**Hand-over note: steering servo for a small radio-controlled car**

The customer builds 1/16 scale cars and needs a slim five-wire steering servo, for new cars and as a spare. The car's receiver unit already holds the motor bridge and the position loop, so the servo carries no control board. They need 200,000 a year.

**Work**
- Stall torque 0.22 N m at 6 V, or about 15 N on the car's 15 mm horn; 5 N there in steady driving.
- 60 degrees in 0.17 s or less, unloaded.
- At least 80 degrees to each side of centre. If the signal is lost, the servo must stop itself before its feedback is damaged.
- Free play at the output: 2.5 degrees at most.
- Input at stall: 2.7 W at most.
- The receiver reads the output's absolute angle as a voltage. Its 3.3 V reference can give 1 mA.

**Fit**
- Two arched brackets are screwed to the servo before they go into the chassis. There is 36 mm between them and 16 mm across the bay.
- Four 2.5 mm screws with 6 mm washers, 42.5 mm apart lengthwise and 7.4 mm across.
- The chassis floor is 22 mm below the mounting face.
- The output axis is on the centre line, 6.15 mm from the middle of the screw pattern, toward the lead.
- The horn takes a 25-tooth, 5.9 mm spline, 4 mm tall, whose foot is 9.4 mm above the mounting face. Nothing under the horn may stand higher than that foot. The horn screw is a 2.3 mm thread-forming one.
- The lead leaves through the arch at the output end, 10 mm wide and 10 mm high from the floor. It must reach a five-way JST ZH socket 80 mm away.
- Mass with lead: 26 g at most.

**Conditions**
- Dry ground, -10 to 50 °C. No sealing is asked for.
- The car's own servo saver takes the blows from the wheels.
- Dealers repair these, so it must open with a screwdriver, and motor and gears must be replaceable.

---

Lengths are in mm. Heights (z) are from the underside of the case, x from its lead end.

## What the steering asks of the train

The output sees 0.22 N m at stall and 0.075 N m (5 N × 15 mm) in steady driving. The bay is 16 wide, so the wheels must stay below about 13. On a wheel that size, stall torque makes tens of newtons at the teeth. The last mesh and its supports therefore set the design.

## Decisions

**1. Motor: a 12 × 10 × 15 brushed can, standing upright.** It gives 2.2 mN m at stall and 9,500 rpm free, and draws 6 V × 0.45 A = 2.7 W. Lying down it would also fit the length, but its shaft would then need a right-angle mesh. Upright, every mesh is a plain spur pair.

**2. Four stages, 142:1.** The pairs are 8:40, 8:34, 8:28 and 11:21.
- Speed: 9,500 / 142 = 67 rpm, or 60 degrees in 0.15 s.
- Torque: 2.2 mN m × 142 × 0.92⁴ = 0.224 N m, taking 0.92 for each mesh. With 33 teeth on the second wheel it would be 0.217, 1 % short of 0.22.

**3. The train is folded on two pins.** With every axis in line, the centres add up to 9.15 + 7.4 + 7.4 + 7.2 = 31.15. The output stands 11.6 from the lead end, which leaves about 24 in the bay. So the first and third gears share a middle pin, and the second turns on an end pin almost over the motor, 0.2 off its axis. A hood on the deck carries that pin above the motor pinion, and the second gear's hub is a bell that reaches over the hood.

**4. Modules of 0.3, 0.34, 0.4 and 0.55, in PEEK.** The last mesh carries 0.22 N m / 5.43 mm base radius = 40 N. It gets the coarsest teeth and a meshing face of 3.35; the first wheel needs only 0.8. The output wheel is 12.7 across and leaves about 0.2 to each side wall. Root stress is estimated at 41 MPa in the last mesh, and 45 with all play taken up and the pin seats at their limits. Acetal would yield at about 65 MPa at 23 °C and 48 at 50 °C; PEEK still yields at over 80 at 50 °C. The second pair has 0.34 because 0.35 would thin its 34 teeth on the same centres and stress them about a quarter more; moulded teeth need no standard cutter. The motor pinion is brass, because it is pressed on a 1 mm shaft with only 0.48 of wall under its teeth.

**5. Hardened pins, 1.2 across.** The last mesh loads the middle pin near the middle of a 9.2 span: 40 × 9.2 / 4 = 92 N mm, over a section modulus of 0.17 mm³, is about 540 MPa. The third mesh adds about 80. Soft steel would bend; hardened bearing steel yields only above 1,500. The pins stand on the floors of their seats, so they cannot sink out of the roof.

**6. Plain output bearings.** The journal is 5.94 in a 6.0 bore, just larger than the spline, so the case passes over it. With the link's 15 N at mid-spline and the mesh force, it carries (15 × 9.65 + 40 × 0.8) / 7.05 = 25 N, or 3.5 MPa on 1.2 of straight bore. A 6 × 10 ball bearing is at least 2.5 thick and would take height from the gears. Below, the wheel turns on a boss of the deck. The deck is 0.8 thick; under the boss a bridge 5.4 wide brings it to 1.5, which gives (1.5 / 0.8)² = 3.5 times the bending strength per millimetre of width.

**7. Angle straight from the output.** A 5 kilohm potentiometer sits under the output gear, which is pressed on its flatted shaft, 0.04 tight. A potentiometer driven through its own gear would add a mesh's play to the signal. It draws 3.3 V / 5 kilohm = 0.66 mA. A lug on the wheel meets two faces under the roof at ±90 degrees; the track runs to ±135.

**8. Case in three pieces, split across the axes.** Two halves split along the centre plane would cut every pin seat and the output bore in two. Here the middle case has a deck, with gears above and motor and potentiometer below, and each hole lies whole in one piece. The brackets hold the top case, which also carries the output bearing and the stops. All three pieces are PBT with 30 % glass: stiff, and it takes up little water, so the centres stay put.

**9. Motor and potentiometer held without glue.** Crush ribs grip both, 0.04 deep. Two snap hooks press the potentiometer against the deck, and two pads on the cover do the same for the motor.

## Making 200,000 a year

- **Case pieces:** injection moulded and drafted. The long screw holes are cored from both ends and meet half way.
- **Four plastic gears:** injection moulded in PEEK, in cavities cut for its shrinkage, each gated at three points away from its teeth.
- **Motor pinion:** turned, drilled and hobbed from brass bar.
- **Grommet:** moulded in TPE, with a side core for the ribbon's slot.
- **Bought:** motor, potentiometer, 100 nF capacitor, two ground pins, four 1.4 × 22 thread-forming screws, 125 mm of five-core 28 AWG ribbon with its plug, and a twist tie for packing.

The fits need tuned precision moulds: ±0.01 on the pin holes, ±0.022 on the output's fits, which the free play needs closer still, and a 0.06 position zone for the seats.

## Five cores through one end wall

Black and red run along the floor to the motor, with the capacitor across its tags. White, yellow and brown rise to the potentiometer in a loop, yellow on the wiper. The loop gives enough length to solder outside the case. The grommet's neck is squeezed in its notch and grips the ribbon.

## Assembly

1. Press both pins into the deck, down to their floors.
2. Press the pinion on the motor and solder the capacitor on.
3. Thread the ribbon through the grommet and solder it to motor and potentiometer.
4. From below, snap in the potentiometer, push in the motor and slide in the grommet.
5. From above, drop on the first gear, then the second.
6. Centre the potentiometer, back it from below and press on the output gear, its lug midway between the stops.
7. Drop on the third gear and grease the train.
8. Lower the top case, fit the cover and drive four screws from below.
9. Fold the lead and tie it for packing.

For repair, the four screws free both outer pieces. The first, second and third gears lift off their pins; the output gear pulls off its flats. The motor pulls out downward and is unsoldered; a new one needs a pinion pressed on.

## Check against the brief

| Target | Verdict |
|---|---|
| 0.22 N m at stall | not shown at 20 °C: 0.224 N m is 2 % over, on an assumed 0.92 a mesh, and PEEK may rub more than acetal; missed at 50 °C, where the winding's resistance is up 12 % and leaves 0.20; needs a higher ratio or another motor, then a test |
| 5 N steady on the horn | a third of stall; motor heating to be tested |
| 0.17 s per 60 degrees | not shown: 0.15 s leaves out the run-up and the train's drag, worst in cold grease; to be tested |
| 80 degrees each way, safe stop | travel met, stops at 90, track to 135; safe stop missed until every mesh, the lug and the stops are shown to bear a full-speed run into a stop, which is then to be tested at 50 °C |
| 2.5 degrees of free play | estimate 2.1 at nominal sizes; missed at the limits, where the output's fits alone add 0.044 / 5.43 rad = 0.46 degrees; they must be closer, then tested |
| 2.7 W at stall | just met at 20 °C, 2.7 W; missed at -10 °C, with 2.7 / 0.88 = 3.1 W; the buyer must be asked whether the receiver can limit the current to 0.45 A |
| Reference current 1 mA | met, 0.66 mA |
| Bay 36 × 16 | met, 35.7 × 15.1 |
| Floor 22 below the mounting face | met, 19.65 with the screw heads, which stand 0.15 proud |
| Screw pattern, output axis, spline, height under horn | met: slots 42.5 × 7.4 apart, axis 17.75 - 11.6 = 6.15 off their middle, 25 teeth, 5.9 × 4, foot and roof at most 28.9 - 19.5 = 9.4 up; 1.8 hole for the horn screw |
| Lead arch and 80 mm reach | met, grommet 6.4 wide at most, its top 7.5 above the floor; 125 mm of lead less 34 in case and grommet leaves 91 |
| 26 g | estimate 23.5 g; to be weighed |
| -10 to 50 °C | missed: too little torque at 50 °C and too much input at -10 °C, as above, and teeth, lug and stops not yet shown to bear a run into a stop at 50 °C; a warm stall, at 45 MPa where PEEK yields at over 80, is to be tested |
| Opens for repair | met, with soldering and a pressed pinion for the motor |
| 200,000 a year | suits moulding, once the fits are proven |

Weak spots, of which the first three stay open:
- The pin and seat fits are closer than moulding usually holds. With ordinary scatter some trains would bind, so the first mouldings must prove them; failing that, the seats must be bored after moulding.
- There is no clutch. With acetal teeth, a full-speed run into a stop is estimated at 0.3 N m, above the stall load on the teeth. At worst that is 45 × 0.3 / 0.22 = 61 MPa, and acetal would yield at 48 at 50 °C. All four plastic gears are therefore moulded in PEEK, which still yields at over 80 MPa at 50 °C but costs more and shrinks differently. Its stiffer teeth make the blow harder, and 80 MPa is reached at 0.22 × 80 / 45 = 0.39 N m. The blow with PEEK teeth, and the stress in every mesh, the lug and the stops under it, still have to be worked out.
- The roof is only 0.45 thick over the pin sockets. If it doesn't fill there, pins and sockets must be shorter.
- Seams and spline are unsealed, as the brief allows.

The model that follows has its teeth sized for stall, not for that harder blow, and must not be released before this is worked out.

design.py (build123d, millimetres) builds the pieces and their assembly, and ends with product, the parts list, where each made piece names the folder of its shop programs. Its other words: bodies: what moves as one, the first standing still; joins: how the copies of a body hold; joints: a tree, each at 0 in the pose drawn; flexible: thin and springy; stops: copies that meet at the end of a range; couples: gears, screws, belts and cables; cables: drawn only; order: each copy with the way it comes from, and how far; show: about six seconds of the product at work; stands: false if it is held, hung or bolted down; mounted: what a wall, door or bench holds; part_of: the larger machine; in_place: wound, tied or threaded where it sits; carries: the load of its use; yearly: how many are made in a year; spec: the ratings, loads, sizes and flows of such a product; drives: what moves each axis; tools: tool points with their payload; tolerances: datums, sizes and fits that matter, by piece. Part 1 of 2:

FILE: design.py
"""Five-wire steering servo for 1/16 scale RC cars: motor, four spur stages and a potentiometer in a three-piece case.

The case's sizes run along x from the wall at the cable end, across y from the centre plane, and up z from the underside.
"""
import math

from build123d import *


# ---- Case, outside
length, width, corner_r = 35.5, 14.9, 0.7  # at the ears
base_length, base_width = 35.7, 15.1  # at the lower seam
mid_x = length / 2
draft_deg = 0.6
lean = math.tan(math.radians(draft_deg))
lower_seam_z, upper_seam_z = 1.7, 16.5
ear_z, ear_thick, ear_long, ear_r = 19.5, 2.0, 6.5, 0.6
slot_d, slot_throat, slot_span_x, slot_span_y = 4.2, 2.6, 42.5, 7.4  # four open slots for the car's screws
shoulder_z, ledge_z, ledge_r = 25.2, 28.3, 0.25
ledge_x0, ledge_x1, step_x, step_z = 7.8, 27.5, 28.0, 27.3
roof_z, roof_wide, roof_x0, roof_x1, roof_r = 28.5, 13.2, 4.2, 32.1, 0.15
roof_slopes = (60, 56)  # at the cable end, at the motor end
crown_z, crown_d = 28.9, 12.3  # round boss at the output; the label frame is as high
frame_x0, frame_x1, frame_rim = 21.1, 29.6, 0.6
dimple_x, dimple_d, dimple_deep, saucer_d, saucer_deep = 23.9, 1.0, 0.25, 2.8, 0.1  # in roof and bottom cover, each in a shallow saucer
relief_z, relief_r, cover_r = 0.85, 1.35, 0.3  # corner reliefs of the bottom cover

# ---- Case, inside
wall, side_wall = 1.5, 1.9  # middle case
top_wall, roof_wall, top_post_r = 0.8, 1.1, 1.5  # top case
rib_wall, blend_r = 0.9, 0.3
floor_z, ceiling_z = 1.0, roof_z - roof_wall
deck_z, deck_under_z, deck_rim_z = 17.6, 16.8, 15.5  # the raised deck is the spigot for the top case
spigot_play, lead_in = 0.05, 0.3
skirt_in = (ear_z - upper_seam_z) * lean
deck_size = [size - 2 * (skirt_in + top_wall + spigot_play) for size in (length, width)]
screw_span_x, screw_span_y = 32.2, 11.6
screw_d, screw_long, screw_head_d, screw_head_high = 1.4, 22, 2.5, 1.0
screw_hole_d, pilot_d, pilot_top_z, post_r = 1.5, 1.2, 24.6, 1.75
lip_high, lip_long, lip_span = 1.0, 24.0, 13.0  # the cover's lips, in rebates of the side walls
lip_offset = 1.8  # toward the motor, so that the cover seats one way round only
pin_meet_z = (lower_seam_z + upper_seam_z) / 2  # the screw holes taper to here from both ends

# ---- Axes
output_centres, pin_centres, motor_centres = 9.15, 7.4, 7.2  # from the middle pin to the output, the end pin and the motor
out_x = 11.6
middle_x = out_x + output_centres  # first and third gear
end_x = middle_x + pin_centres  # second gear
motor_x = middle_x + motor_centres
swing = 90  # to each side of centre

# ---- Gear train: module, centres, thinning of each tooth, then teeth, shift and tip diameter of the pinion and of the wheel
# The shifts make pinion and wheel about equally strong and leave each mesh a backlash of 0.1 module or more; the faces share the height by their load.
# Contact ratios are 1.29, 1.23, 1.20 and 1.19, and stay above 1.05 with the play taken up and the seats at their limits.
stage_1 = (0.3, motor_centres, 0.025, (8, 0.5, 3.22), (40, -0.5, 12.3))
stage_2 = (0.34, pin_centres, 0.02, (8, 0.58, 3.68), (34, 0.28, 12.44))
stage_3 = (0.4, pin_centres, 0.015, (8, 0.45, 4.3), (28, 0.03, 12.0))
stage_4 = (0.55, output_centres, 0.012, (11, 0.4, 7.63), (21, 0.24, 12.7))
pressure_deg = 20
first_face, second_face, third_face, output_mesh = 0.8, 1.2, 3.05, 3.35
thrust_gap, roof_gap = 0.05, 0.15  # end float under each gear, and between the gears and the roof's thrust faces
wheel_gap = 0.3  # between wheels that overlap: more than their end float can close
first_z = deck_z + 0.2
second_z = first_z + first_face + wheel_gap
third_z = second_z + second_face + wheel_gap
output_top_z = third_z + output_mesh
gears_top_z = output_top_z + wheel_gap + third_face
end_boss_z = ceiling_z - 0.25  # the roof's thrust face over the second gear
first_high, second_high, third_high = third_z - thrust_gap - first_z, end_boss_z - roof_gap - second_z, gears_top_z - third_z
output_face = output_mesh + 0.5  # the wheel reaches below its pinion
output_z = output_top_z - output_face
pinion_z, pinion_high, pinion_mouth, pinion_lead = first_z - 0.15, 1.2, 0.15, 0.2
# The pins are ground to length and stand on the floors of their seats, so that they cannot sink out of the roof's sockets.
pin_d, pin_top_z, middle_pin_long, end_pin_long, pin_long_band = 1.2, 27.9, 14, 8, 0.05
middle_seat_z, end_seat_z, socket_top_z = pin_top_z - middle_pin_long, pin_top_z - end_pin_long, pin_top_z + roof_gap
pin_press, pin_play, gear_play = 0.01, 0.01, 0.03  # in the deck, in the roof, whose flared sockets lead the pins in, and in the gears
# The moulds are cut steel-safe and tuned to these bands; the holes for the pins are formed by ground core pins, and hardly shrink.
seat_position, journal_band, pin_band = 0.06, 0.022, 0.01
pin_boss_r, end_boss_r = 1.5, 1.3
grease_r, grease_deep = 3.3, 0.2  # a well in the deck, which also clears the first gear's gate marks
hood_r, hood_top_z, hood_cut, hood_gap = 2.7, 21.6, 1.15, 0.2  # carries the end pin over the motor pinion
hood_eave_z, hood_room_r, hood_room_z = 19.3, 1.85, 19.15
bell_r, bell_high, neck_r = 3.45, 2.35, 2.6  # hub of the second gear
recess_r, recess_deep = 4.9, 0.2  # under the second gear: it keeps the gate marks off the first wheel
dish_r, dish_deep = 3.3, 0.7  # in the third gear: it takes the roof's boss and the gate marks

# ---- Output
spline_d, spline_root_d, spline_teeth, spline_top_z = 5.9, 5.4, 25, 32.9  # 25T servo spline
bearing_d, hub_bore_d, journal_play = 6.0, 5.0, 0.06  # the output's bores in the roof and in its wheel
journal_d, stub_d = bearing_d - journal_play, hub_bore_d - journal_play
horn_hole_d, horn_hole_deep, horn_recess_d, horn_recess_deep = 1.8, 5.5, 3.1, 0.3  # for a 2.3 thread-forming horn screw
stub_top_z = 22.6  # the deck's boss on which the wheel runs
bridge_z, bridge_wide, bridge_span, stub_foot_r = deck_under_z + wall, 5.4, 12.2, 0.6  # under that boss the deck is as thick as the wall
lug_wide, lug_reach, stop_thick = 2.0, 5.0, 1.3
buttress_long, buttress_y = 1.5, 4.4  # behind each stop, where the lug strikes
flats_press, flats_lead = 0.04, 0.8  # the socket on the potentiometer's flats

# ---- Motor (N20 can) and potentiometer
can_d, can_flats, can_long, can_play = 12.0, 10.0, 15.0, 0.05
nose_d, nose_high, nose_play, shaft_d, pinion_bore = 4.0, 0.7, 0.025, 1.0, 0.985
armature_d, armature_long, air_gap = 7.6, 8.0, 0.2
tag_y, tag_long, tag_wide, tag_thick = 3.5, 0.7, 1.5, 0.3
pot_side, pot_high, pot_collar_d, pot_collar_high, pot_play = 9.5, 4.8, 4.0, 0.5, 0.1
wiper_d, wiper_high, wiper_z = 6.8, 1.5, -1.55
pot_shaft_d, pot_flats, pot_shaft_top_z = 3.0, 2.0, 26.1
pot_tag_x, pot_tag_pitch, pot_tag_long = -3.0, 2.5, 2.2
crush, crush_r, crush_long = 0.04, 0.5, 3.0  # ribs, barbs and pads stand so far into what they grip
pot_crush_span = 7.4
hook_wide, hook_thick, hook_room = 3.6, 0.8, 1.0  # two snap hooks press the potentiometer against the deck
hook_barb, hook_nose, barb_deg = 0.3, 1.3, 25
window_wide, shut_deg = 1.4, 3.2  # windows in the deck over their barbs
cradle_z, motor_rib_span, pot_rib_z, pot_rib_span, pot_wall = 5.0, 4.0, 10.0, 5.0, 1.1
pad_d, pad_tip_d, pad_span = 1.6, 0.6, 9.0  # the cover's pads press the motor against the deck
gutter_long, gutter_wide, gutter_deep = 8.0, 2.2, 0.2  # its gutters lie under the motor's tags and wires
capacitor_x, capacitor_d, capacitor_thick, leg_d, leg_span = 18.5, 3.8, 2.0, 0.4, 2.5
motor_z = deck_under_z - can_long
pot_z = deck_under_z - pot_high
solder_z, capacitor_z = motor_z - 0.5, motor_z - 0.3
loop_x = 13.0  # where the potentiometer's cores turn back

# ---- Grommet, lead and plug
lead_z, core_d = 3.1, 0.85
notch_wide, notch_high = 5.4, 2.8
grommet_tip_x, sleeve_tip, sleeve_root = -5.5, (5.4, 2.4), (5.7, 3.1)
grommet_steps = [  # from x, to x, wide, high
    (-2.1, -1.0, 6.1, 3.7),  # flange
    (-1.0, -0.1, 5.8, 3.3),  # collar on the wall
    (-0.1, 1.45, 5.7, 3.3),  # neck: squeezed in the notch, it grips the ribbon
    (1.45, 2.35, 6.4, 3.7),  # inner flange
]
mouth_flare, mouth_long = 0.15, 1.0  # leads the ribbon into the sleeve
core_colours = ["#1c1c1e", "#c8382c", "#eeeeee", "#e8a920", "#7a4a32"]
plug_pitch, plug_wide, plug_thick, plug_long = 1.5, 7.6, 2.6, 4.8  # JST ZHR-5
plug_flange_wide, plug_flange_thick, plug_flange_long = 9.0, 3.0, 0.7
lance_z, lance_long, lance_slit, lance_deep = -1.5, 2.0, 0.45, 0.85
key_thick, end_key_long, back_key_wide, back_key_long = 0.8, 2.6, 0.6, 4.0
contact_wide, contact_thick, contact_long = 1.1, 1.5, 4.1  # JST SZH-002T
plug_at, plug_across, plug_back = (-7.1, -2.8, -24.2), (0.76, -0.61, -0.22), (0.18, -0.14, 0.97)
lift = 29.7
hank = [  # the folded ribbon: the way of its black and of its brown edge
    ((-7.5, 1.5, 2.0), (-7.5, -1.9, 2.0)), ((-9.3, 1.1, -0.6), (-9.0, -2.3, -0.9)), ((-9.8, 0.9, -3.4), (-9.5, -2.5, -4.0)),
    ((-8.8, 0.8, -8.2), (-9.0, -2.6, -8.5)), ((-8.1, 0.9, -13.2), (-8.2, -2.5, -13.2)), ((-8.4, 1.5, -17.2), (-8.3, -1.9, -17.1)),
    ((-8.8, 2.7, -20.2), (-8.9, -0.7, -20.4)), ((-8.0, 3.2, -22.8), (-8.2, -0.2, -22.9)), ((-5.8, 3.3, -24.1), (-6.2, -0.1, -24.3)),
    ((-3.8, 2.3, -22.9), (-4.2, -1.0, -23.3)), ((-3.4, 1.3, -19.9), (-3.7, -2.1, -19.8)), ((-5.4, 0.6, -14.9), (-5.6, -2.8, -14.8)),
    ((-6.2, 0.2, -10.8), (-6.4, -3.2, -10.7)), ((-4.9, -1.0, -5.4), (-4.6, -4.4, -5.5)), ((-2.9, -1.9, -1.4), (-2.5, -5.3, -1.9)),
    ((-3.3, -2.8, 0.9), (-2.8, -6.1, 0.3)), ((-5.6, -3.3, 1.3), (-5.0, -6.7, 0.6)), ((-7.1, -3.2, -0.7), (-6.3, -6.5, -1.5)),
    ((-7.8, -2.3, -4.6), (-6.8, -5.6, -5.5)), ((-7.3, -0.5, -9.7), (-7.3, -3.9, -10.0)), ((-7.1, 0.7, -14.4), (-7.3, -2.7, -14.3)),
    ((-6.9, 0.5, -18.0), (-6.5, -2.8, -17.6)), ((-7.8, -1.0, -21.0), (-5.3, -3.8, -21.2)),
]
tie_wide, tie_thick, tie_axis, tie_twist = 1.6, 0.6, (-7.0, -1.0), (0, 11, -4)
tie_way = [
    (-2.7, -8.6, -17.7), (-3.3, -5.7, -15.4), (-4.0, -2.8, -13.2), (-4.4, 0.8, -12.5), (-6.6, 2.8, -12.2), (-9.3, 1.7, -12.9),
    (-10.4, -1.0, -13.3), (-9.3, -3.8, -13.4), (-7.0, -4.6, -12.2), (-5.1, -3.1, -10.6), (-4.6, -0.4, -9.6), (-6.4, 1.6, -9.5),
    (-8.6, 1.7, -11.0), (-9.4, -0.2, -13.0), (-9.2, -2.1, -14.9), (-7.6, -3.9, -15.5), (-5.1, -3.7, -15.9), (-3.2, -0.9, -14.9),
    (-2.7, 0.7, -10.0), (-3.3, 3.2, -7.7), (-4.8, 4.4, -6.3), (-5.4, 5.0, -4.9),
]

UP = (Align.CENTER, Align.CENTER, Align.MIN)
DOWN = (Align.CENTER, Align.CENTER, Align.MAX)
screw_places = [(mid_x + i * screw_span_x / 2, j * screw_span_y / 2) for i in (-1, 1) for j in (-1, 1)]
core_ys = [(2 - k) * core_d for k in range(5)]
contact_xs = [(k - 2) * plug_pitch for k in range(5)]
plug_plane = Plane(origin=plug_at, x_dir=Vector(plug_back).cross(Vector(plug_across)).cross(Vector(plug_back)), z_dir=plug_back)


# ---- Sketches and bodies that several pieces share

def level(z):
    return Plane.XY.offset(z)


def case_plan(long, wide, radius=corner_r):
    with BuildSketch() as plan, Locations((mid_x, 0)):
        RectangleRounded(long, wide, radius)
    return plan.sketch


def corner_plan(reach, radius):
    """The four corners of the case, each reaching so far past its screw."""
    beyond = 3
    with BuildSketch() as plan, Locations((mid_x, 0)), GridLocations(screw_span_x + 2 * beyond, screw_span_y + 2 * beyond, 2, 2):
        RectangleRounded(2 * (reach + beyond), 2 * (reach + beyond), radius)
    return plan.sketch


def room_plan(long, wide, post):
    """The room between the walls and the four screw posts."""
    corners = corner_plan(post, post)
    with BuildSketch() as plan:
        with Locations((mid_x, 0)):
            Rectangle(long, wide)
        add(corners, mode=Mode.SUBTRACT)
        fillet([v for v in plan.vertices() if abs(v.X - mid_x) > long / 2 - 0.01 or abs(v.Y) > wide / 2 - 0.01], 0.35)
    return plan.sketch


def can_plan(play=0.0):
    with BuildSketch() as plan:
        Circle(can_d / 2 + play)
        Rectangle(2 * can_d, can_flats + 2 * play, mode=Mode.INTERSECT)
    return plan.sketch


def drafted(plan, z0, z1, angle=draft_deg):
    """A plan that stands at z0 and narrows toward z1."""
    way = Vector(0, 0, math.copysign(1, z1 - z0))
    with BuildPart() as body:
        for face in plan.faces():
            prism = Solid.extrude(level(z0) * face, way * abs(z1 - z0))
            add(prism.draft([f for f in prism.faces() if abs(f.normal_at().Z) < 0.5], Plane(origin=(0, 0, z0), z_dir=way), angle))
    return body.part


def across(side_view, wide, z0, taper=draft_deg):
    """A side view (x, z), as wide as given at z0 and drafted from there: upward, or downward for a negative taper."""
    zs = [z for _, z in side_view]
    half = [(wide / 2 - (z - z0) * math.tan(math.radians(taper)), z) for z in (min(zs) - 1, max(zs) + 1)]
    with BuildPart() as body:
        with BuildSketch(Plane.XZ):
            Polygon(*side_view, align=None)
        extrude(amount=wide, both=True)
        with BuildSketch(Plane.YZ):
            Polygon(*half, *[(-y, z) for y, z in half[::-1]], align=None)
        extrude(amount=2 * length, both=True, mode=Mode.INTERSECT)
    return body.part


def turned(outline, x=0.0, y=0.0):
    """An outline (r, z) revolved about an upright axis; a third number rounds that corner."""
    with BuildPart() as body:
        with BuildSketch(Plane.XZ) as half:
            Polygon(*[corner[:2] for corner in outline], align=None)
            for r, z, radius in (corner for corner in outline if len(corner) == 3):
                fillet(half.vertices().sort_by_distance((r, z))[0], radius)
        revolve(axis=Axis.Z)
    return body.part.moved(Location((x, y, 0)))


def gear_plan(stage, gear, mate, heading):
    """Involute teeth with fully rounded roots; one tooth points along heading."""
    (module, centres, thinning, *_), (teeth, shift, tip_d) = stage, gear
    pressure, pitch_r, step = math.radians(pressure_deg), module * teeth / 2, 360 / teeth
    base_r, tip_r, root_r = pitch_r * math.cos(pressure), tip_d / 2, centres - mate[2] / 2 - module / 4
    thick = module * (math.pi / 2 + 2 * shift * math.tan(pressure)) - thinning

    def half_angle(r):
        roll = math.acos(min(base_r / r, 1))
        return math.degrees(thick / 2 / pitch_r + math.tan(pressure) - pressure - math.tan(roll) + roll)

    def unrolled(r):
        return math.sqrt(max(r * r - base_r * base_r, 0))

    def point(r, angle):
        return Vector(r, 0).rotate(Axis.Z, angle)

    round_r = 0.4 * module
    for _ in range(12):  # the round that touches both flanks and the root circle
        round_r = base_r * math.radians(step / 2 - half_angle(root_r + round_r))
    start_r = math.hypot(base_r, max(unrolled(root_r + round_r) - round_r, 0))
    parts = 2 if teeth < 17 else 1  # arcs to a flank
    radii = [math.hypot(base_r, unrolled(start_r) + (unrolled(tip_r) - unrolled(start_r)) * (k / 2 / parts) ** 0.7) for k in range(2 * parts + 1)]
    with BuildSketch() as plan:
        with BuildLine():
            for at in (heading + k * step for k in range(teeth)):
                for side in (-1, 1):
                    for k in range(parts):
                        ThreePointArc(*[point(r, at + side * half_angle(r)) for r in radii[2 * k:2 * k + 3]])
                ThreePointArc(*[point(tip_r, at + side * half_angle(tip_r)) for side in (-1, 0, 1)])
                ThreePointArc(point(start_r, at + half_angle(start_r)), point(root_r, at + step / 2), point(start_r, at + step - half_angle(start_r)))
        make_face()
    return plan.sketch


def pinion_plan(stage, toward):
    *_, pinion, wheel = stage
    return gear_plan(stage, pinion, wheel, toward)


def wheel_plan(stage, toward):
    """A gap faces the pinion."""
    *_, pinion, wheel = stage
    return gear_plan(stage, wheel, pinion, toward + 180 / wheel[0])


def gear_bore(z0, z1):
    r = (pin_d + gear_play) / 2
    return turned([(0, z0), (r + 0.1, z0), (r, z0 + lead_in), (r, z1), (0, z1)])


def saucer(z, way, x):
    """A dimple in its shallow saucer, sunk from z in that way."""
    return turned([(0, z), (saucer_d / 2, z), (dimple_d / 2, z + way * saucer_deep), (dimple_d / 2 - 0.1, z + way * dimple_deep), (0, z + way * dimple_deep)], x)


# ---- The case

def top_room(thick=top_wall, post=top_post_r):
    """The hollow of the top case, under walls so thick."""
    drop, top = thick * roof_wall / top_wall, roof_z - thick * roof_wall / top_wall
    under_ledge = [(0, upper_seam_z), (length, upper_seam_z), (length, shoulder_z - drop), (step_x - thick / 2, step_z - drop),
                   (ledge_x1 - thick, top), (ledge_x0 + thick, top), (0, shoulder_z - drop)]
    run = [(top - ear_z) / math.tan(math.radians(a)) for a in roof_slopes]
    x0, x1 = roof_x0 + 0.6 * drop, roof_x1 - 0.6 * drop
    under_roof = across([(x0 - run[0], ear_z), (x1 + run[1], ear_z), (x1, top), (x0, top)], roof_wide - 2 * drop, top)
    plan = room_plan(length - 2 * (skirt_in + thick), width - 2 * (skirt_in + thick), post) if post else case_plan(length - 2 * thick, width - 2 * thick)
    with BuildPart() as room:
        with BuildSketch(Plane.XZ):
            Polygon(*under_ledge, align=None)
        extrude(amount=width, both=True)
        add(under_roof)
        add(drafted(plan, upper_seam_z, roof_z), mode=Mode.INTERSECT)
    return room.part


def label_frame():
    """A low rim on the roof, flush with its sides."""
    foot_z, long = roof_z - roof_r - 0.02, frame_x1 - frame_x0
    with BuildPart() as frame:
        with BuildSketch(mode=Mode.PRIVATE) as plan, Locations((frame_x0 + long / 2, 0)):
            RectangleRounded(long, roof_wide + 2 * (roof_z - foot_z) * lean, 0.3)
        add(drafted(plan.sketch, foot_z, crown_z))
        with BuildSketch(level(crown_z)), Locations((frame_x0 + long / 2, 0)):
            RectangleRounded(long - 2 * frame_rim, roof_wide - 2 * frame_rim, 0.3)
        extrude(amount=roof_z - crown_z, taper=8, mode=Mode.SUBTRACT)
        fillet(frame.edges().group_by(Axis.Z)[-1], roof_r)
    return frame.part


def make_top_case():
    plan, room = case_plan(length, width), top_room()
    run = [(roof_z - shoulder_z + 1) / math.tan(math.radians(a)) for a in roof_slopes]
    roof = across([(roof_x0 - run[0], shoulder_z - 1), (roof_x1 + run[1], shoulder_z - 1), (roof_x1, roof_z), (roof_x0, roof_z)], roof_wide, roof_z)
    roof = fillet([e for e in roof.edges() if e.bounding_box().max.Z > roof_z - 0.01 and e.length > 1], roof_r)
    stop_z, stop_x = output_top_z + wheel_gap, out_x + lug_wide / 2 - (ceiling_z - output_top_z) * lean
    bore_r, socket_r = bearing_d / 2, (pin_d + pin_play) / 2
    bore = turned([(0, ceiling_z), (bore_r + lead_in, ceiling_z), (bore_r, ceiling_z + lead_in), (bore_r, crown_z), (0, crown_z)], out_x)
    bosses = [(middle_x, pin_boss_r, gears_top_z - dish_deep + roof_gap), (end_x, end_boss_r, end_boss_z)]
    sockets = [turned([(0, z), (socket_r + 0.2, z), (socket_r, z + 0.2), (socket_r, socket_top_z), (0, socket_top_z)], x) for x, _, z in bosses]
    pilots = [turned([(0, upper_seam_z), (screw_hole_d / 2 + 0.05, upper_seam_z), (screw_hole_d / 2, deck_z), (pilot_d / 2 + 0.02, deck_z + 0.4),
                      (pilot_d / 2 - 0.04, pilot_top_z), (0, pilot_top_z)], *place) for place in screw_places]
    with BuildPart() as case:
        # Walls, up to the ledge that falls toward both ends
        add(drafted(plan, ear_z, roof_z))
        with BuildSketch(Plane.XZ):
            Polygon((0, ear_z), (length, ear_z), (length, shoulder_z), (step_x, step_z), (ledge_x1, ledge_z), (ledge_x0, ledge_z), (0, shoulder_z), align=None)
        extrude(amount=width, both=True, mode=Mode.INTERSECT)
        fillet([e for e in case.edges() if e.bounding_box().min.Z > shoulder_z - 0.1 and (abs(e.center().Y) > 1 or abs(e.center().X - mid_x) > mid_x - 1)], ledge_r)
        # Skirt below the ears
        add(drafted(plan, ear_z, upper_seam_z))
        # Ears with four open slots
        with BuildSketch(mode=Mode.PRIVATE) as ears:
            with Locations((mid_x, 0)):
                RectangleRounded(length + 2 * ear_long, width, ear_r)
                with GridLocations(slot_span_x, slot_span_y, 2, 2):
                    Circle(slot_d / 2, mode=Mode.SUBTRACT)
                with GridLocations(slot_span_x + ear_long, slot_span_y, 2, 2):
                    Rectangle(ear_long, slot_throat, mode=Mode.SUBTRACT)
            fillet([v for v in ears.vertices() if abs(v.Y) < slot_span_y / 2 + slot_throat / 2 + 0.01 and abs(abs(v.Y) - slot_span_y / 2) > 1], 0.25)
        add(drafted(ears.sketch, ear_z, ear_z + ear_thick))
        fillet([e for e in case.edges().filter_by(Axis.Y) if abs(e.center().Z - ear_z - ear_thick) < 0.001 and e.length > width / 2], roof_r)
        # Roof with label frame, dimple and round boss
        add(roof)
        add(label_frame())
        add(saucer(roof_z, -1, dimple_x), mode=Mode.SUBTRACT)
        with Locations((out_x, 0, roof_z)):
            Cone(crown_d / 2, crown_d / 2 - 0.03, crown_z - roof_z, align=UP)
        fillet(case.edges().group_by(Axis.Z)[-1].sort_by(SortBy.LENGTH)[-1], roof_r)
        # Gear room with pin bosses and two buttressed stops
        add(room, mode=Mode.SUBTRACT)
        for x, radius, z in bosses:
            with BuildSketch(level(ceiling_z)), Locations((x, 0)):
                Circle(radius)
            extrude(amount=z - ceiling_z, taper=2)
        for side in (-1, 1):
            with BuildSketch(level(ceiling_z)), Locations((stop_x + stop_thick / 2, side * (bore_r + width / 2) / 2)):
                Rectangle(stop_thick, width / 2 - bore_r - 0.8)
            extrude(amount=stop_z - ceiling_z, taper=draft_deg)
            with BuildSketch(level(ceiling_z)), Locations((stop_x + stop_thick + (buttress_long - stop_thick / 2) / 2, side * buttress_y)):
                SlotOverall(buttress_long + stop_thick / 2, rib_wall)
            extrude(amount=stop_z - ceiling_z, taper=draft_deg)
        add([bore, *sockets, *pilots], mode=Mode.SUBTRACT)
    return case.part


def hook_views():
    """Side views (x from the output's axis, z) of a snap hook and of the window over its barb, whose slope keeps the hook sprung."""
    face, tip, slope = pot_side / 2 + pot_play, pot_side / 2 - hook_barb, math.tan(math.radians(barb_deg))
    catch_z, tip_z = pot_z + crush + pot_play * slope, pot_z + crush - hook_barb * slope
    root = face + (deck_z - catch_z) * lean
    hook = [(root, deck_z), (face, catch_z), (tip, tip_z), (tip, tip_z - 0.25), (face + 0.1, catch_z - hook_nose),
            (face + hook_thick - 0.05, catch_z - hook_nose), (root + hook_thick, deck_z)]
    window = [(root, deck_z), (root - window_wide, deck_z), (root - window_wide + (deck_z - tip_z) * math.tan(math.radians(shut_deg)), tip_z), (tip, tip_z), (face, catch_z)]
    return hook, window


def hook_pair(view):
    return [across([(out_x + side * x, z) for x, z in view][::side], hook_wide, deck_z, -shut_deg) for side in (-1, 1)]


def motor_nose_room():
    seat_r = (nose_d + nose_play) / 2
    return turned([(0, deck_under_z), (seat_r + 0.2, deck_under_z), (seat_r, deck_under_z + 0.2), (seat_r, deck_z), (hood_room_r, hood_room_z - 0.4),
                   (hood_room_r - 0.4, hood_room_z), (0, hood_room_z)], motor_x)


def crush_ribs():
    """Beads under the deck: four near the potentiometer's corners, four on the motor's flats."""
    inset, foot_z = crush_r - crush, deck_under_z - crush_long
    places = [(out_x + i * (pot_side / 2 + inset), j * pot_crush_span / 2) for i in (-1, 1) for j in (-1, 1)]
    places += [(motor_x + i * motor_rib_span / 2, j * (can_flats / 2 + inset)) for i in (-1, 1) for j in (-1, 1)]
    bead = [(0, deck_under_z), (crush_r, deck_under_z), (crush_r, foot_z), (crush_r - lead_in, foot_z - 1.2), (0, foot_z - 1.2)]
    return [turned(bead, *place) for place in places]


def lip_plan(play):
    return Location((lip_offset, 0)) * case_plan(lip_long + 2 * play, lip_span + 2 * play, 0.3)


def lead_notch(out):
    """The grommet's notch in the end wall; it reaches so far outside."""
    top = lower_seam_z + notch_high
    return across([(-out - 0.4, lower_seam_z), (2 * wall, lower_seam_z), (2 * wall, top), (-out, top)], notch_wide, lead_z, shut_deg)


def lower_room():
    """The hollow of the middle case, round its ribs."""
    deck_long, deck_wide = deck_size
    tall = drafted(case_plan(base_length - 2 * wall, base_width - 2 * side_wall) - corner_plan(post_r, post_r), lower_seam_z, deck_rim_z)
    rebate = drafted(lip_plan(spigot_play), lower_seam_z, lower_seam_z + lip_high + 0.1, 3)
    recess = drafted(case_plan(deck_long - 2 * rib_wall, deck_wide - 2 * (rib_wall + 0.3)) - corner_plan(post_r + rib_wall, post_r), deck_rim_z, deck_under_z)
    pocket = drafted(Location((motor_x, 0)) * can_plan(can_play + (deck_under_z - lower_seam_z) * lean), lower_seam_z, deck_under_z)
    with BuildSketch() as cradle:
        with Locations((motor_x - (can_d + wall) / 2 + 0.15, 0)):
            Rectangle(wall, width)
        with Locations((motor_x, 0)), GridLocations(motor_rib_span, 1, 2, 1):
            Rectangle(wall, width)
    with BuildSketch() as pot_ribs, Locations((out_x, 0)):
        Rectangle(pot_side + 2 * (pot_play + pot_wall), width)
        Rectangle(pot_side + 2 * pot_play, width, mode=Mode.SUBTRACT)
        Rectangle(length, hook_wide + 2 * hook_room, mode=Mode.SUBTRACT)
        with GridLocations(pot_rib_span, pot_side + 2 * pot_play + width / 2, 2, 2):
            Rectangle(rib_wall, width / 2)
    ribs = [drafted(cradle.sketch, deck_under_z, cradle_z), drafted(pot_ribs.sketch, deck_under_z, pot_rib_z)]
    with BuildPart() as room:
        add([tall, rebate, recess])
        add(ribs, mode=Mode.SUBTRACT)
        with Locations((middle_x, 0, deck_under_z)):
            Cone(pin_boss_r - 0.05, pin_boss_r, deck_under_z - middle_seat_z + rib_wall, align=DOWN, mode=Mode.SUBTRACT)
        add(pocket)
        add(crush_ribs(), mode=Mode.SUBTRACT)
    return room.part


def hood():
    """It stands over the motor pinion and ends in the boss for the end pin; one side is flat, so that the first gear drops past it."""
    base_z, peak_z = first_z + first_face, hood_eave_z + hood_r - pin_boss_r + 0.1
    dome = turned([(0, deck_z), (hood_r + 0.2, deck_z), (hood_r + 0.19, base_z - 0.3), (hood_r, base_z), (hood_r - 0.02, hood_eave_z), (pin_boss_r - 0.1, peak_z), (0, peak_z)], end_x)
    back = across([(end_x - hood_cut, deck_z), (end_x + can_d, deck_z), (end_x + can_d, hood_top_z), (end_x - hood_cut + (hood_top_z - deck_z) * lean, hood_top_z)], width, deck_z)
    with BuildPart() as body:
        add(dome)
        with Locations((end_x, 0, hood_top_z)):
            Cone(pin_boss_r, pin_boss_r - 0.04, hood_top_z - base_z, align=DOWN)
        add(back, mode=Mode.INTERSECT)
    return body.part


def output_stub():
    """The boss on which the output wheel runs, blended into a bridge that takes the last mesh's force to both side walls."""
    r = stub_d / 2
    boss = turned([(0, deck_z), (bridge_span / 2, deck_z), (bridge_span / 2 - 0.1, bridge_z), (r + 0.15, bridge_z, stub_foot_r),
                   (r, output_z - 0.3), (r, stub_top_z - lead_in), (r - 0.15, stub_top_z), (0, stub_top_z)], out_x)
    with BuildSketch() as strip, Locations((out_x, 0)):
        Rectangle(bridge_wide, width)
    with BuildPart() as body:
        add(boss)
        add(drafted(strip.sketch, deck_z, crown_z), mode=Mode.INTERSECT)
    return body.part


def make_middle_case():
    walls = drafted(case_plan(base_length, base_width), lower_seam_z, upper_seam_z)
    deck = drafted(room_plan(*deck_size, top_post_r + spigot_play), upper_seam_z, deck_z)
    hooks, windows = map(hook_pair, hook_views())
    collar_top, seat_r, bore_r = deck_under_z + pot_collar_high + 0.1, pot_collar_d / 2 + 0.02, pot_shaft_d / 2 + 0.1
    pot_bore = turned([(0, deck_under_z), (seat_r + 0.2, deck_under_z), (seat_r, deck_under_z + 0.2), (seat_r, collar_top),
                       (bore_r + 0.06, collar_top), (bore_r, stub_top_z), (0, stub_top_z)], out_x)
    pin_r = (pin_d - pin_press) / 2
    seats = [turned([(0, floor), (pin_r, floor), (pin_r, mouth - 0.2), (pin_r + 0.1, mouth), (0, mouth)], x)
             for x, floor, mouth in ((middle_x, middle_seat_z, first_z - thrust_gap), (end_x, end_seat_z, hood_top_z))]
    mouth_r = screw_hole_d / 2 + (upper_seam_z - pin_meet_z) * lean
    holes = [turned([(0, lower_seam_z), (mouth_r, lower_seam_z), (screw_hole_d / 2, pin_meet_z), (mouth_r, upper_seam_z), (0, upper_seam_z)], *place) for place in screw_places]
    with BuildPart() as case:
        add(walls)
        # Raised gear deck, the room under it, and the potentiometer's two snap hooks
        add(deck)
        chamfer(case.edges().group_by(Axis.Z)[-1], lead_in)
        add(lower_room(), mode=Mode.SUBTRACT)
        add(hooks)
        add(windows, mode=Mode.SUBTRACT)
        # On the deck: the output's boss on its bridge, the hood and the first gear's thrust face
        add([output_stub(), hood()])
        with Locations((middle_x, 0, deck_z)):
            Cylinder(grease_r, grease_deep, align=DOWN, mode=Mode.SUBTRACT)
        with Locations((middle_x, 0, first_z - thrust_gap)):
            Cylinder(pin_boss_r, first_z - thrust_gap - deck_z + grease_deep, align=DOWN)
        # Seats, screw holes and the grommet's notch
        add([motor_nose_room(), pot_bore, *seats, *holes, lead_notch(0.5)], mode=Mode.SUBTRACT)
    return case.part


def make_bottom_cover():
    plate, reliefs = drafted(case_plan(base_length, base_width), lower_seam_z, 0, 1), drafted(corner_plan(relief_r + 0.05, relief_r), 0, relief_z, 3)
    tray = drafted(case_plan(base_length - 2 * wall, lip_span - 2 * rib_wall - 0.2) - corner_plan(relief_r + rib_wall, relief_r + rib_wall), lower_seam_z, floor_z, 1)
    with BuildPart() as cover:
        add(plate)
        fillet(cover.edges().group_by(Axis.Z)[0], cover_r)
        add(reliefs, mode=Mode.SUBTRACT)
        add(saucer(0, 1, mid_x), mode=Mode.SUBTRACT)
        with Locations(*[(x, y, relief_z) for x, y in screw_places]):
            Cone(screw_hole_d / 2 + 0.03, screw_hole_d / 2 + 0.05, lower_seam_z - relief_z, align=UP, mode=Mode.SUBTRACT)
        # Tray, two keyed lips, and under the motor two crush pads, two gutters and a well for its rear bearing
        add(tray, mode=Mode.SUBTRACT)
        fillet([e for e in cover.edges() if abs(e.center().Z - floor_z) < 0.001], blend_r)
        with BuildSketch(level(lower_seam_z)), Locations((mid_x + lip_offset, 0)), GridLocations(1, lip_span - rib_wall, 1, 2):
            RectangleRounded(lip_long, rib_wall, 0.35)
        extrude(amount=lip_high, taper=3)
        with Locations((motor_x, 0, floor_z)), GridLocations(pad_span, 1, 2, 1):
            Cone(pad_d / 2, pad_tip_d / 2, motor_z + crush - floor_z, align=UP)
        with BuildSketch(level(floor_z)):
            with Locations((motor_x + tag_wide - gutter_long / 2, 0)), GridLocations(1, 2 * (tag_y + tag_thick), 1, 2):
                RectangleRounded(gutter_long, gutter_wide, 0.6)
            with Locations((motor_x, 0)):
                Circle(nose_d / 2 + 0.3)
        extrude(amount=-gutter_deep, taper=30, mode=Mode.SUBTRACT)
    return cover.part


# ---- The gears, each with its underside at z = 0

def make_motor_pinion():
    teeth, tip_r = pinion_plan(stage_1, 180), stage_1[3][2] / 2
    bore = turned([(0, 0), (pinion_bore / 2 + pinion_mouth, 0), (pinion_bore / 2, pinion_mouth), (pinion_bore / 2, pinion_high), (0, pinion_high)])
    lead = turned([(tip_r - pinion_lead, pinion_high), (tip_r + pinion_lead, pinion_high - 2 * pinion_lead), (tip_r + pinion_lead, pinion_high)])
    with BuildPart() as gear:
        extrude(teeth, pinion_high)
        add([bore, lead], mode=Mode.SUBTRACT)
    return gear.part


def make_first_gear():
    wheel, pinion, bore = wheel_plan(stage_1, 0), pinion_plan(stage_2, 0), gear_bore(0, first_high)
    with BuildPart() as gear:
        extrude(wheel, first_face)
        extrude(level(first_face) * pinion, first_high - first_face)
        add(bore, mode=Mode.SUBTRACT)
    return gear.part


def make_second_gear():
    wheel, pinion = wheel_plan(stage_2, 180), pinion_plan(stage_3, 180)
    neck_top, seat = output_top_z - second_z, hood_top_z + thrust_gap - second_z
    mouth_r, throat_r, eave = hood_r + hood_gap, pin_boss_r + hood_gap, hood_eave_z + hood_gap / 2 - second_z
    bell = turned([(0, second_face), (bell_r, second_face), (neck_r, bell_high), (neck_r - 0.04, neck_top), (0, neck_top)])
    hollow = turned([(0, 0), (recess_r, 0), (recess_r - recess_deep, recess_deep), (mouth_r + 0.02, recess_deep), (mouth_r, eave),
                     (throat_r + 0.03, eave + mouth_r - throat_r, blend_r), (throat_r, seat, 0.15), (0, seat)])
    bore = gear_bore(seat, second_high)
    with BuildPart() as gear:
        extrude(wheel, second_face)
        add(bell)
        extrude(level(neck_top) * pinion, second_high - neck_top)
        add([hollow, bore], mode=Mode.SUBTRACT)
    return gear.part


def make_third_gear():
    wheel, pinion, bore = wheel_plan(stage_3, 0), pinion_plan(stage_4, 180), gear_bore(0, third_high)
    dish = turned([(0, third_high), (0, third_high - dish_deep), (dish_r - 0.1, third_high - dish_deep, blend_r), (dish_r, third_high)])
    with BuildPart() as gear:
        extrude(pinion, third_high - third_face)
        extrude(level(third_high - third_face) * wheel, third_face)
        add([dish, bore], mode=Mode.SUBTRACT)
    return gear.part


def make_output_gear():
    wheel = wheel_plan(stage_4, 0)
    journal_top, top, seat = crown_z - output_z, spline_top_z - output_z, stub_top_z + thrust_gap - output_z
    tip_r, root_r, step = spline_d / 2, spline_root_d / 2, 360 / spline_teeth
    bore_r, lug_high = hub_bore_d / 2, ceiling_z - roof_gap - output_top_z
    shaft = turned([(0, output_face), (journal_d / 2 + lug_high * lean, output_face), (journal_d / 2, output_face + lug_high), (journal_d / 2, journal_top), (0, journal_top)])
    crown = turned([(tip_r + 0.2, top - 0.5), (tip_r + 0.2, top), (tip_r - 0.3, top)])
    bore = turned([(0, 0), (bore_r + 0.15, 0), (bore_r, lead_in), (bore_r, seat), (0, seat)])
    socket_top, grip = pot_shaft_top_z + lead_in - output_z, (pot_flats - flats_press) / 2
    socket_half = [(grip + 0.2, seat), (grip, seat + flats_lead), (grip, socket_top)]
    with BuildPart() as socket:
        with Locations((0, 0, seat)):
            Cone(pot_shaft_d / 2 + 0.1, pot_shaft_d / 2 + 0.06, socket_top - seat, align=UP)
        with BuildSketch(Plane.YZ):
            Polygon(*socket_half, *[(-y, z) for y, z in socket_half[::-1]], align=None)
        extrude(amount=pot_shaft_d, both=True, mode=Mode.INTERSECT)
    horn_hole = turned([(0, top), (0, top - horn_hole_deep), (horn_hole_d / 2 - 0.06, top - horn_hole_deep, blend_r), (horn_hole_d / 2, top - horn_recess_deep),
                        (horn_recess_d / 2 - 0.05, top - horn_recess_deep), (horn_recess_d / 2, top)])
    with BuildPart() as gear:
        # Wheel, bored for the deck's boss
        extrude(wheel, output_face)
        add(bore, mode=Mode.SUBTRACT)
        # Journal and spline
        add(shaft)
        with BuildSketch(mode=Mode.PRIVATE) as spline:
            Polygon(*[Vector(r, 0).rotate(Axis.Z, (k + part) * step) for k in range(spline_teeth)
                      for r, part in ((root_r, -0.38), (tip_r, -0.15), (tip_r, 0.15), (root_r, 0.38))], align=None)
        add(drafted(spline.sketch, journal_top, top))
        add([crown, horn_hole], mode=Mode.SUBTRACT)
        # Stop lug, which is also the thrust face under the roof, and the socket that grips the potentiometer's flats
        with BuildSketch(level(output_face)):
            Rectangle(lug_reach, lug_wide, align=(Align.MAX, Align.CENTER))
        extrude(amount=lug_high, taper=draft_deg)
        add(socket.part, mode=Mode.SUBTRACT)
    return gear.part


def make_grommet():
    """Its axis is x; the ribbon's slot is at z = 0."""
    with BuildPart() as grommet:
        for x, size in ((grommet_tip_x, sleeve_tip), (grommet_steps[0][0], sleeve_root)):
            with BuildSketch(Plane.YZ.offset(x)):
                RectangleRounded(*size, 0.5)
        loft()
        fillet(grommet.edges().group_by(Axis.X)[0], 0.25)
        for x0, x1, wide, high in grommet_steps:
            with BuildSketch(Plane.YZ.offset(x0)):
                RectangleRounded(wide, high, 0.5)
            extrude(amount=x1 - x0)
        _, flange_x1, flange_wide, _ = grommet_steps[0]
        rims = [face.outer_wire() for face in grommet.faces().filter_by(Axis.X) if face.center().X < flange_x1 + 0.01 and face.bounding_box().size.Y > flange_wide - 0.01]
        fillet([edge for rim in rims for edge in rim.edges()], 0.14)
        # The ribbon's slot, with a flared mouth
        for x, flare in ((grommet_tip_x, mouth_flare), (grommet_tip_x + mouth_long, 0), (grommet_steps[-1][1], 0)):
            with BuildSketch(Plane.YZ.offset(x)):
                SlotOverall(len(core_ys) * core_d + 0.05 + 2 * flare, core_d + 0.05 + 2 * flare)
        loft(ruled=True, mode=Mode.SUBTRACT)
    return grommet.part


# ---- Bought parts

def make_motor():  # the front face is at z = 0
    plan = can_plan()
    with BuildPart() as motor:
        extrude(plan, -can_long)
        chamfer(motor.edges().group_by(Axis.Z)[-1], lead_in)
        Cylinder(nose_d / 2, nose_high, align=UP)
        with Locations((0, 0, -can_long)):
            Cylinder(nose_d / 2, nose_high, align=DOWN)
            with GridLocations(1, 2 * tag_y, 1, 2):
                Box(tag_wide, tag_thick, tag_long, align=DOWN)
        with Locations((0, 0, -1)):
            Cylinder(armature_d / 2 + air_gap, can_long - 2.5, align=DOWN, mode=Mode.SUBTRACT)
        with Locations((0, 0, -can_long)):
            Cylinder(shaft_d / 2 + 0.015, can_long + nose_high, align=UP, mode=Mode.SUBTRACT)
    return motor.part


def make_motor_rotor():
    with BuildPart() as rotor:
        with Locations((0, 0, 0.1 - can_long)):
            Cylinder(shaft_d / 2, can_long - 0.1 + pinion_z + pinion_high - deck_under_z, align=UP)
        chamfer(rotor.edges().group_by(Axis.Z)[-1], 0.15)
        # Three wound poles, the commutator and a thrust collar
        with BuildSketch(level(-2.5)):
            Circle(armature_d / 2)
            with PolarLocations(armature_d / 2, 3):
                Rectangle(4, 0.9, mode=Mode.SUBTRACT)
        extrude(amount=-armature_long)
        with Locations((0, 0, -1.05)):
            Cylinder(1.2, can_long - 2.6, align=DOWN)
    return rotor.part


def make_potentiometer():  # the face under the deck is at z = 0
    with BuildPart() as pot:
        with BuildSketch():
            RectangleRounded(pot_side, pot_side, 0.6)
        extrude(amount=-pot_high)
        chamfer(pot.edges().group_by(Axis.Z)[-1], lead_in)
        Cylinder(pot_collar_d / 2, pot_collar_high, align=UP)
        with Locations((pot_tag_x, 0, -pot_high)), GridLocations(1, pot_tag_pitch, 1, 3):
            Box(tag_thick, 1.0, pot_tag_long, align=DOWN)
        with Locations((0, 0, wiper_z + thrust_gap)):
            Cylinder(wiper_d / 2 + 0.2, wiper_high + 2 * thrust_gap, align=DOWN, mode=Mode.SUBTRACT)
            Cylinder(pot_shaft_d / 2 + 0.02, pot_high, align=UP, mode=Mode.SUBTRACT)
    return pot.part


def make_potentiometer_shaft():
    top = pot_shaft_top_z - deck_under_z
    with BuildPart() as shaft:
        with Locations((0, 0, wiper_z)):
            Cylinder(wiper_d / 2, wiper_high, align=DOWN)
            Cylinder(pot_shaft_d / 2, top - wiper_z, align=UP)
        with Locations((0, 0, stub_top_z - 0.2 - deck_under_z)), GridLocations(1, pot_flats + 1, 1, 2):
            Box(2 * pot_shaft_d, 1, top, align=UP, mode=Mode.SUBTRACT)
        chamfer(shaft.edges().group_by(Axis.Z)[-1], lead_in)
    return shaft.part


def make_capacitor():  # lies flat, its legs bent to the motor's tags
    reach, leg_y = motor_x - capacitor_x + tag_wide / 2, tag_y - tag_thick / 2 - leg_d / 2
    with BuildPart() as capacitor:
        with Locations((0, 0, -0.45)):
            Cylinder(capacitor_d / 2, capacitor_thick, align=UP)
        fillet(capacitor.edges().filter_by(GeomType.CIRCLE), 0.6)
        for side in (-1, 1):
            with BuildLine() as leg:
                FilletPolyline((0, side * leg_span / 2), (2.6, side * leg_span / 2), (5.2, side * leg_y), (reach, side * leg_y), radius=1)
            with BuildSketch(Plane.YZ), Locations((side * leg_span / 2, 0)):
                Circle(leg_d / 2)
            sweep(path=leg.line)
    return capacitor.part


def make_pin(long):
    with BuildPart() as pin:
        Cylinder(pin_d / 2, long, align=UP)
        chamfer(pin.edges().filter_by(GeomType.CIRCLE), 0.12)
    return pin.part


def make_middle_pin():
    return make_pin(middle_pin_long)


def make_end_pin():
    return make_pin(end_pin_long)


def make_case_screw():
    with BuildPart() as screw:
        Cylinder(screw_head_d / 2, screw_head_high, align=UP)
        fillet(screw.edges().group_by(Axis.Z)[-1], 0.35)
        Cylinder(screw_d / 2, screw_long, align=DOWN)
        chamfer(screw.edges().group_by(Axis.Z)[0], 0.55)
        for plane in (Plane.XZ, Plane.YZ):
            with BuildSketch(plane):
                Polygon((-0.7, screw_head_high), (-0.2, 0.15), (0.2, 0.15), (0.7, screw_head_high), align=None)
            extrude(amount=0.18, both=True, mode=Mode.SUBTRACT)
    return screw.part


def make_plug():
    """The wires enter at z = 0; the lances are on the -y side."""
    face_y = -plug_thick / 2
    with BuildPart() as plug:
        Box(plug_wide, plug_thick, plug_long, align=DOWN)
        chamfer(plug.edges().group_by(Axis.Z)[0], 0.2)
        with Locations((0, (plug_flange_thick - plug_thick) / 2, 0)):
            Box(plug_flange_wide, plug_flange_thick, plug_flange_long, align=DOWN)
        # Keying ribs at both ends and on the back
        with Locations((0, 0.2, 0)):
            Box(plug_flange_wide - 0.3, key_thick, end_key_long, align=DOWN)
        with Locations((0, plug_thick / 2, 0)), GridLocations(3 * plug_pitch, 1, 2, 1):
            Box(back_key_wide, key_thick, back_key_long, align=DOWN)
        for x in contact_xs:
            with Locations((x, 0, 0)):
                Box(contact_wide + 0.04, contact_thick + 0.04, plug_long - 0.5, align=DOWN, mode=Mode.SUBTRACT)
                Box(0.6, 0.6, plug_long, align=DOWN, mode=Mode.SUBTRACT)
            # A slit on each side and a window at its tip free the lance
            with Locations((x, face_y, lance_z)), GridLocations(plug_pitch, 1, 2, 1):
                Box(lance_slit, 2 * lance_deep, lance_long, align=DOWN, mode=Mode.SUBTRACT)
            with Locations((x, face_y, lance_z - lance_long)):
                Box(plug_pitch + lance_slit, 2 * lance_deep, lance_slit, align=DOWN, mode=Mode.SUBTRACT)
    return plug.part

def make_contact():
    with BuildPart() as contact:
        with Locations((0, 0, -0.15)):
            Box(contact_wide, contact_thick, contact_long, align=DOWN)
            fillet(contact.edges().filter_by(Axis.Z), 0.25)
            Cylinder(core_d / 2 + 0.02, 1.5, align=DOWN, mode=Mode.SUBTRACT)
        with Locations((0, 0, -0.15 - contact_long)):
            Box(0.5, 0.5, 2, align=UP, mode=Mode.SUBTRACT)
    return contact.part


def make_twist_tie():
    """A flat band, twice round the hank with its face toward it."""
    way, count = Edge.make_spline([Vector(p) for p in tie_way]), 3 * len(tie_way)
    with BuildPart() as tie:
        for k in range(count + 1):
            at, along = way @ (k / count), way % (k / count)
            outward = Vector(at.X - tie_axis[0], at.Y - tie_axis[1], 0) + Vector(tie_twist) * max(0, 1 - k / 8)
            with BuildSketch(Plane(origin=at, x_dir=along.cross(outward), z_dir=along)):
                RectangleRounded(tie_wide, tie_thick, 0.25)
        loft()
    return tie.part


if __name__ == "__main__":
    servo = Location((0, 0, lift))
    screw, contact = make_case_screw(), make_contact()
    assembly = Compound(children=[
        servo * make_middle_case(),  # Middle case-1
        servo * make_top_case(),  # Top case-1
        servo * make_bottom_cover(),  # Bottom cover-1
        servo * Location((out_x, 0, output_z)) * make_output_gear(),  # Output gear-1
        servo * Location((middle_x, 0, third_z)) * make_third_gear(),  # Third gear-1
        servo * Location((end_x, 0, second_z)) * make_second_gear(),  # Second gear-1
        servo * Location((middle_x, 0, first_z)) * make_first_gear(),  # First gear-1
        servo * Location((motor_x, 0, pinion_z)) * make_motor_pinion(),  # Motor pinion-1
        servo * Location((middle_x, 0, pin_top_z - middle_pin_long)) * make_middle_pin(),  # Middle pin-1
        servo * Location((end_x, 0, pin_top_z - end_pin_long)) * make_end_pin(),  # End pin-1
        servo * Location((motor_x, 0, deck_under_z)) * make_motor(),  # Motor-1
        servo * Location((motor_x, 0, deck_under_z)) * make_motor_rotor(),  # Motor rotor-1
        servo * Location((capacitor_x, 0, capacitor_z)) * make_capacitor(),  # Suppression capacitor-1
        servo * Location((out_x, 0, deck_under_z)) * make_potentiometer(),  # Potentiometer-1
        servo * Location((out_x, 0, deck_under_z)) * make_potentiometer_shaft(),  # Potentiometer shaft-1
        servo * Location((0, 0, lead_z)) * make_grommet(),  # Grommet-1
        *[servo * Location((x, y, relief_z), (180, 0, 0)) * screw for x, y in screw_places],  # Case screw
        servo * plug_plane.location * make_plug(),  # Plug-1
        *[servo * plug_plane.location * Location((x, 0, 0)) * contact for x in contact_xs],  # Plug contact
        servo * make_twist_tie(),  # Twist tie-1
    ])


# ---- The lead

def placed(x, y, z):
    return [round(x, 3), round(y, 3), round(z + lift, 3)]


def core(k, terminal, heading, inside):
    """Core k of the ribbon: from its terminal through the case, the grommet and the hank into its contact."""
    through_grommet = [Vector(x, core_ys[k], lead_z) for x in (grommet_steps[-1][1], grommet_tip_x + 0.3)]
    hanging = [Vector(black) + (Vector(brown) - Vector(black)) * k / 4 for black, brown in hank]
    in_plug = [plug_plane.from_local_coords((contact_xs[k], 0, z)) for z in (0.2, -1.5)]
    points = [Vector(terminal), *map(Vector, inside), *through_grommet, *hanging, *in_plug]
    ways = [Vector(heading), *[(c - b).normalized() + (b - a).normalized() for a, b, c in zip(points, points[1:], points[2:])], -plug_plane.z_dir]
    ways[len(inside) + 1] = ways[len(inside) + 2] = Vector(-1, 0, 0)
    ways[-2] = ways[-1]
    return {"d": core_d, "finish": core_colours[k] + " plastic",
            "through": [["case", placed(*p), [round(v, 3) for v in way.normalized()]] for p, way in zip(points, ways)]}


def motor_core(k, y, onward):
    """A motor core leaves its tag along a gutter and climbs out of it on to the floor."""
    out_of_gutter = [(motor_x - gutter_long / 2, y, solder_z), (motor_x - gutter_long, y, floor_z + core_d / 2 + 0.1)]
    return core(k, (motor_x, y, solder_z), (-1, 0, 0), out_of_gutter + onward)


def service_loop(k, y):
    """A potentiometer core leaves its tag toward the motor and turns back to the grommet, so that it can be soldered outside the case."""
    tag_z = pot_z - pot_tag_long + 0.5
    radius = (tag_z - lead_z) / 2
    turn = [(loop_x + radius * math.sin(a), y + (core_ys[k] - y) * a / math.pi, lead_z + radius * (1 + math.cos(a))) for a in map(math.radians, range(0, 181, 45))]
    return core(k, (out_x + pot_tag_x + tag_thick / 2, y, tag_z), (1, 0, 0), turn)


wire_y = tag_y + tag_thick / 2 + core_d / 2
ratios = [-wheel[0] / pinion[0] for *_, pinion, wheel in (stage_1, stage_2, stage_3, stage_4)]
upward, downward = [0, 0, 1], [0, 0, -1]
contacts = [f"Plug contact-{k + 1}" for k in range(len(contact_xs))]
screws = [f"Case screw-{k + 1}" for k in range(len(screw_places))]
motor_unit = "N20 brushed DC motor 6 V, 0.45 A and 2.2 mN m at stall, 9500 rpm"
pot_unit = "rotary potentiometer 5 kohm linear, 270 degrees, 9.5 mm square, flatted shaft"
plug_unit = "JST ZHR-5 plug, 1.5 mm pitch, 1 A, crimped to 125 mm of five-core 28 AWG ribbon"
case_black, gear_beige = "#242427 plastic", "#c8b898 plastic"


def hinge(name, moves, x, z, **more):
    return {"name": name, "type": "hinge", "on": "case", "moves": moves, "at": placed(x, 0, z), "axis": upward, **more}


def fit(x, z, band, **more):
    """A bore or journal that is held to plus or minus band, by a point on its axis or skin."""
    return {"at": [x, 0, z], "size": [-band, band], **more}


product = {
    "name": "Five-wire RC car steering servo",
    "yearly": 200000,
    "part_of": "radio-controlled model car",
    "stands": False,
    "mounted": ["Top case-1"],  # by its ears
    "pieces": {
        "Top case": {"folder": "top_case", "material": "PBT-GF30", "finish": case_black},
        "Middle case": {"folder": "middle_case", "material": "PBT-GF30", "finish": case_black},
        "Bottom cover": {"folder": "bottom_cover", "material": "PBT-GF30", "finish": case_black},
        "Output gear": {"folder": "output_gear", "material": "PEEK", "finish": gear_beige},
        "Third gear": {"folder": "third_gear", "material": "PEEK", "finish": gear_beige},
        "Second gear": {"folder": "second_gear", "material": "PEEK", "finish": gear_beige},
        "First gear": {"folder": "first_gear", "material": "PEEK", "finish": gear_beige},
        "Motor pinion": {"folder": "motor_pinion", "material": "brass C360", "finish": "brass"},
        "Grommet": {"folder": "grommet", "material": "TPE", "finish": "#262628 plastic"},
        "Middle pin": {"bought": f"hardened and ground dowel pin {pin_d} x {middle_pin_long}, length +-{pin_long_band}", "material": "bearing steel 100Cr6", "finish": "steel", "grams": 0.12},
        "End pin": {"bought": f"hardened and ground dowel pin {pin_d} x {end_pin_long}, length +-{pin_long_band}", "material": "bearing steel 100Cr6", "finish": "steel", "grams": 0.07},
        "Motor": {"bought": motor_unit, "material": "steel", "finish": "zinc steel", "grams": 4.9},
        "Motor rotor": {"bought": motor_unit, "material": "steel", "finish": "copper", "grams": 2.1},
        "Suppression capacitor": {"bought": "ceramic disc capacitor 100 nF 50 V", "finish": "#d08a2e plastic", "grams": 0.1},
        "Potentiometer": {"bought": pot_unit, "finish": "black plastic", "grams": 1.2},
        "Potentiometer shaft": {"bought": pot_unit, "finish": "black plastic", "grams": 0.3},
        "Case screw": {"bought": f"thread-forming screw for plastics {screw_d} x {screw_long}, low pan head, cross recess", "material": "steel", "finish": "blackened steel", "grams": 0.3,
                       "threads": [{"male": True, "d": screw_d, "pitch": -0.5, "from": [0, 0, -screw_long + 7], "to": [0, 0, -screw_long]}]},
        "Plug": {"bought": plug_unit, "material": "PA6", "finish": "#f4f1ea plastic", "grams": 0.1},
        "Plug contact": {"bought": plug_unit, "material": "phosphor bronze", "finish": "zinc steel", "grams": 0.02},
        "Twist tie": {"bought": "plastic-coated wire twist tie 1.6 x 65", "material": "PVC", "finish": "#1e1e20 plastic", "grams": 0.2, "flexible": True},
    },
    "bodies": {
        "case": ["Middle case-1"],
        "output shaft": ["Output gear-1", "Potentiometer shaft-1"],
        "third gear": ["Third gear-1"],
        "second gear": ["Second gear-1"],
        "first gear": ["First gear-1"],
        "rotor": ["Motor rotor-1", "Motor pinion-1"],
    },
    "joins": [
        ["Motor pinion-1", "Motor rotor-1", "press"],
        ["Middle pin-1", "Middle case-1", "press"],
        ["End pin-1", "Middle case-1", "press"],
        ["Output gear-1", "Potentiometer shaft-1", "press"],
        ["Motor-1", "Middle case-1", "press"],
        ["Potentiometer-1", "Middle case-1", "snap"],
        ["Suppression capacitor-1", "Motor-1", "solder"],
    ],
    "joints": [
        hinge("output", "output shaft", out_x, roof_z, range=[-swing, swing]),
        hinge("third", "third gear", middle_x, third_z + third_high / 2),
        hinge("second", "second gear", end_x, output_top_z),
        hinge("first", "first gear", middle_x, first_z + first_high / 2),
        hinge("motor", "rotor", motor_x, deck_under_z),
    ],
    "stops": [{"joint": "output", "at": at, "between": ["Output gear-1", "Top case-1"]} for at in (-swing, swing)],
    "couples": [
        {"follows": "third", "drive": "output", "ratio": ratios[3], "between": ["Third gear-1", "Output gear-1"]},
        {"follows": "second", "drive": "third", "ratio": ratios[2], "between": ["Second gear-1", "Third gear-1"]},
        {"follows": "first", "drive": "second", "ratio": ratios[1], "between": ["First gear-1", "Second gear-1"]},
        {"follows": "motor", "drive": "first", "ratio": ratios[0], "between": ["Motor pinion-1", "First gear-1"]},
    ],
    # 2.2 mN m x 142, at 0.92 a stage, gives 0.22 N m at stall, and a third of that for good; 9500 rpm gives 0.15 s per 60 degrees.
    "drives": [{"joint": "output", "by": ["Motor-1", "Motor rotor-1"], "rated": 0.075, "peak": 0.22, "speed": 400, "brake": False}],
    # Supply: both rails come through the plug from the car's receiver unit, which holds the H-bridge, the position loop and the switch.
    # Motor rail, 6 V reversing, 0.45 A at stall: black and red, to the motor's two tags, with 100 nF across them.
    # Sensor rail, 3.3 V, 1 mA: white and brown, to the ends of the potentiometer's track; yellow takes its wiper to the receiver's input.
    "cables": [
        motor_core(0, wire_y, [(9, 3.2, 1.8)]),
        motor_core(1, -wire_y, [(12, -2.6, 1.55), (6.5, 0.4, 1.8)]),
        *[service_loop(2 + k, (1 - k) * pot_tag_pitch) for k in range(3)],
    ],
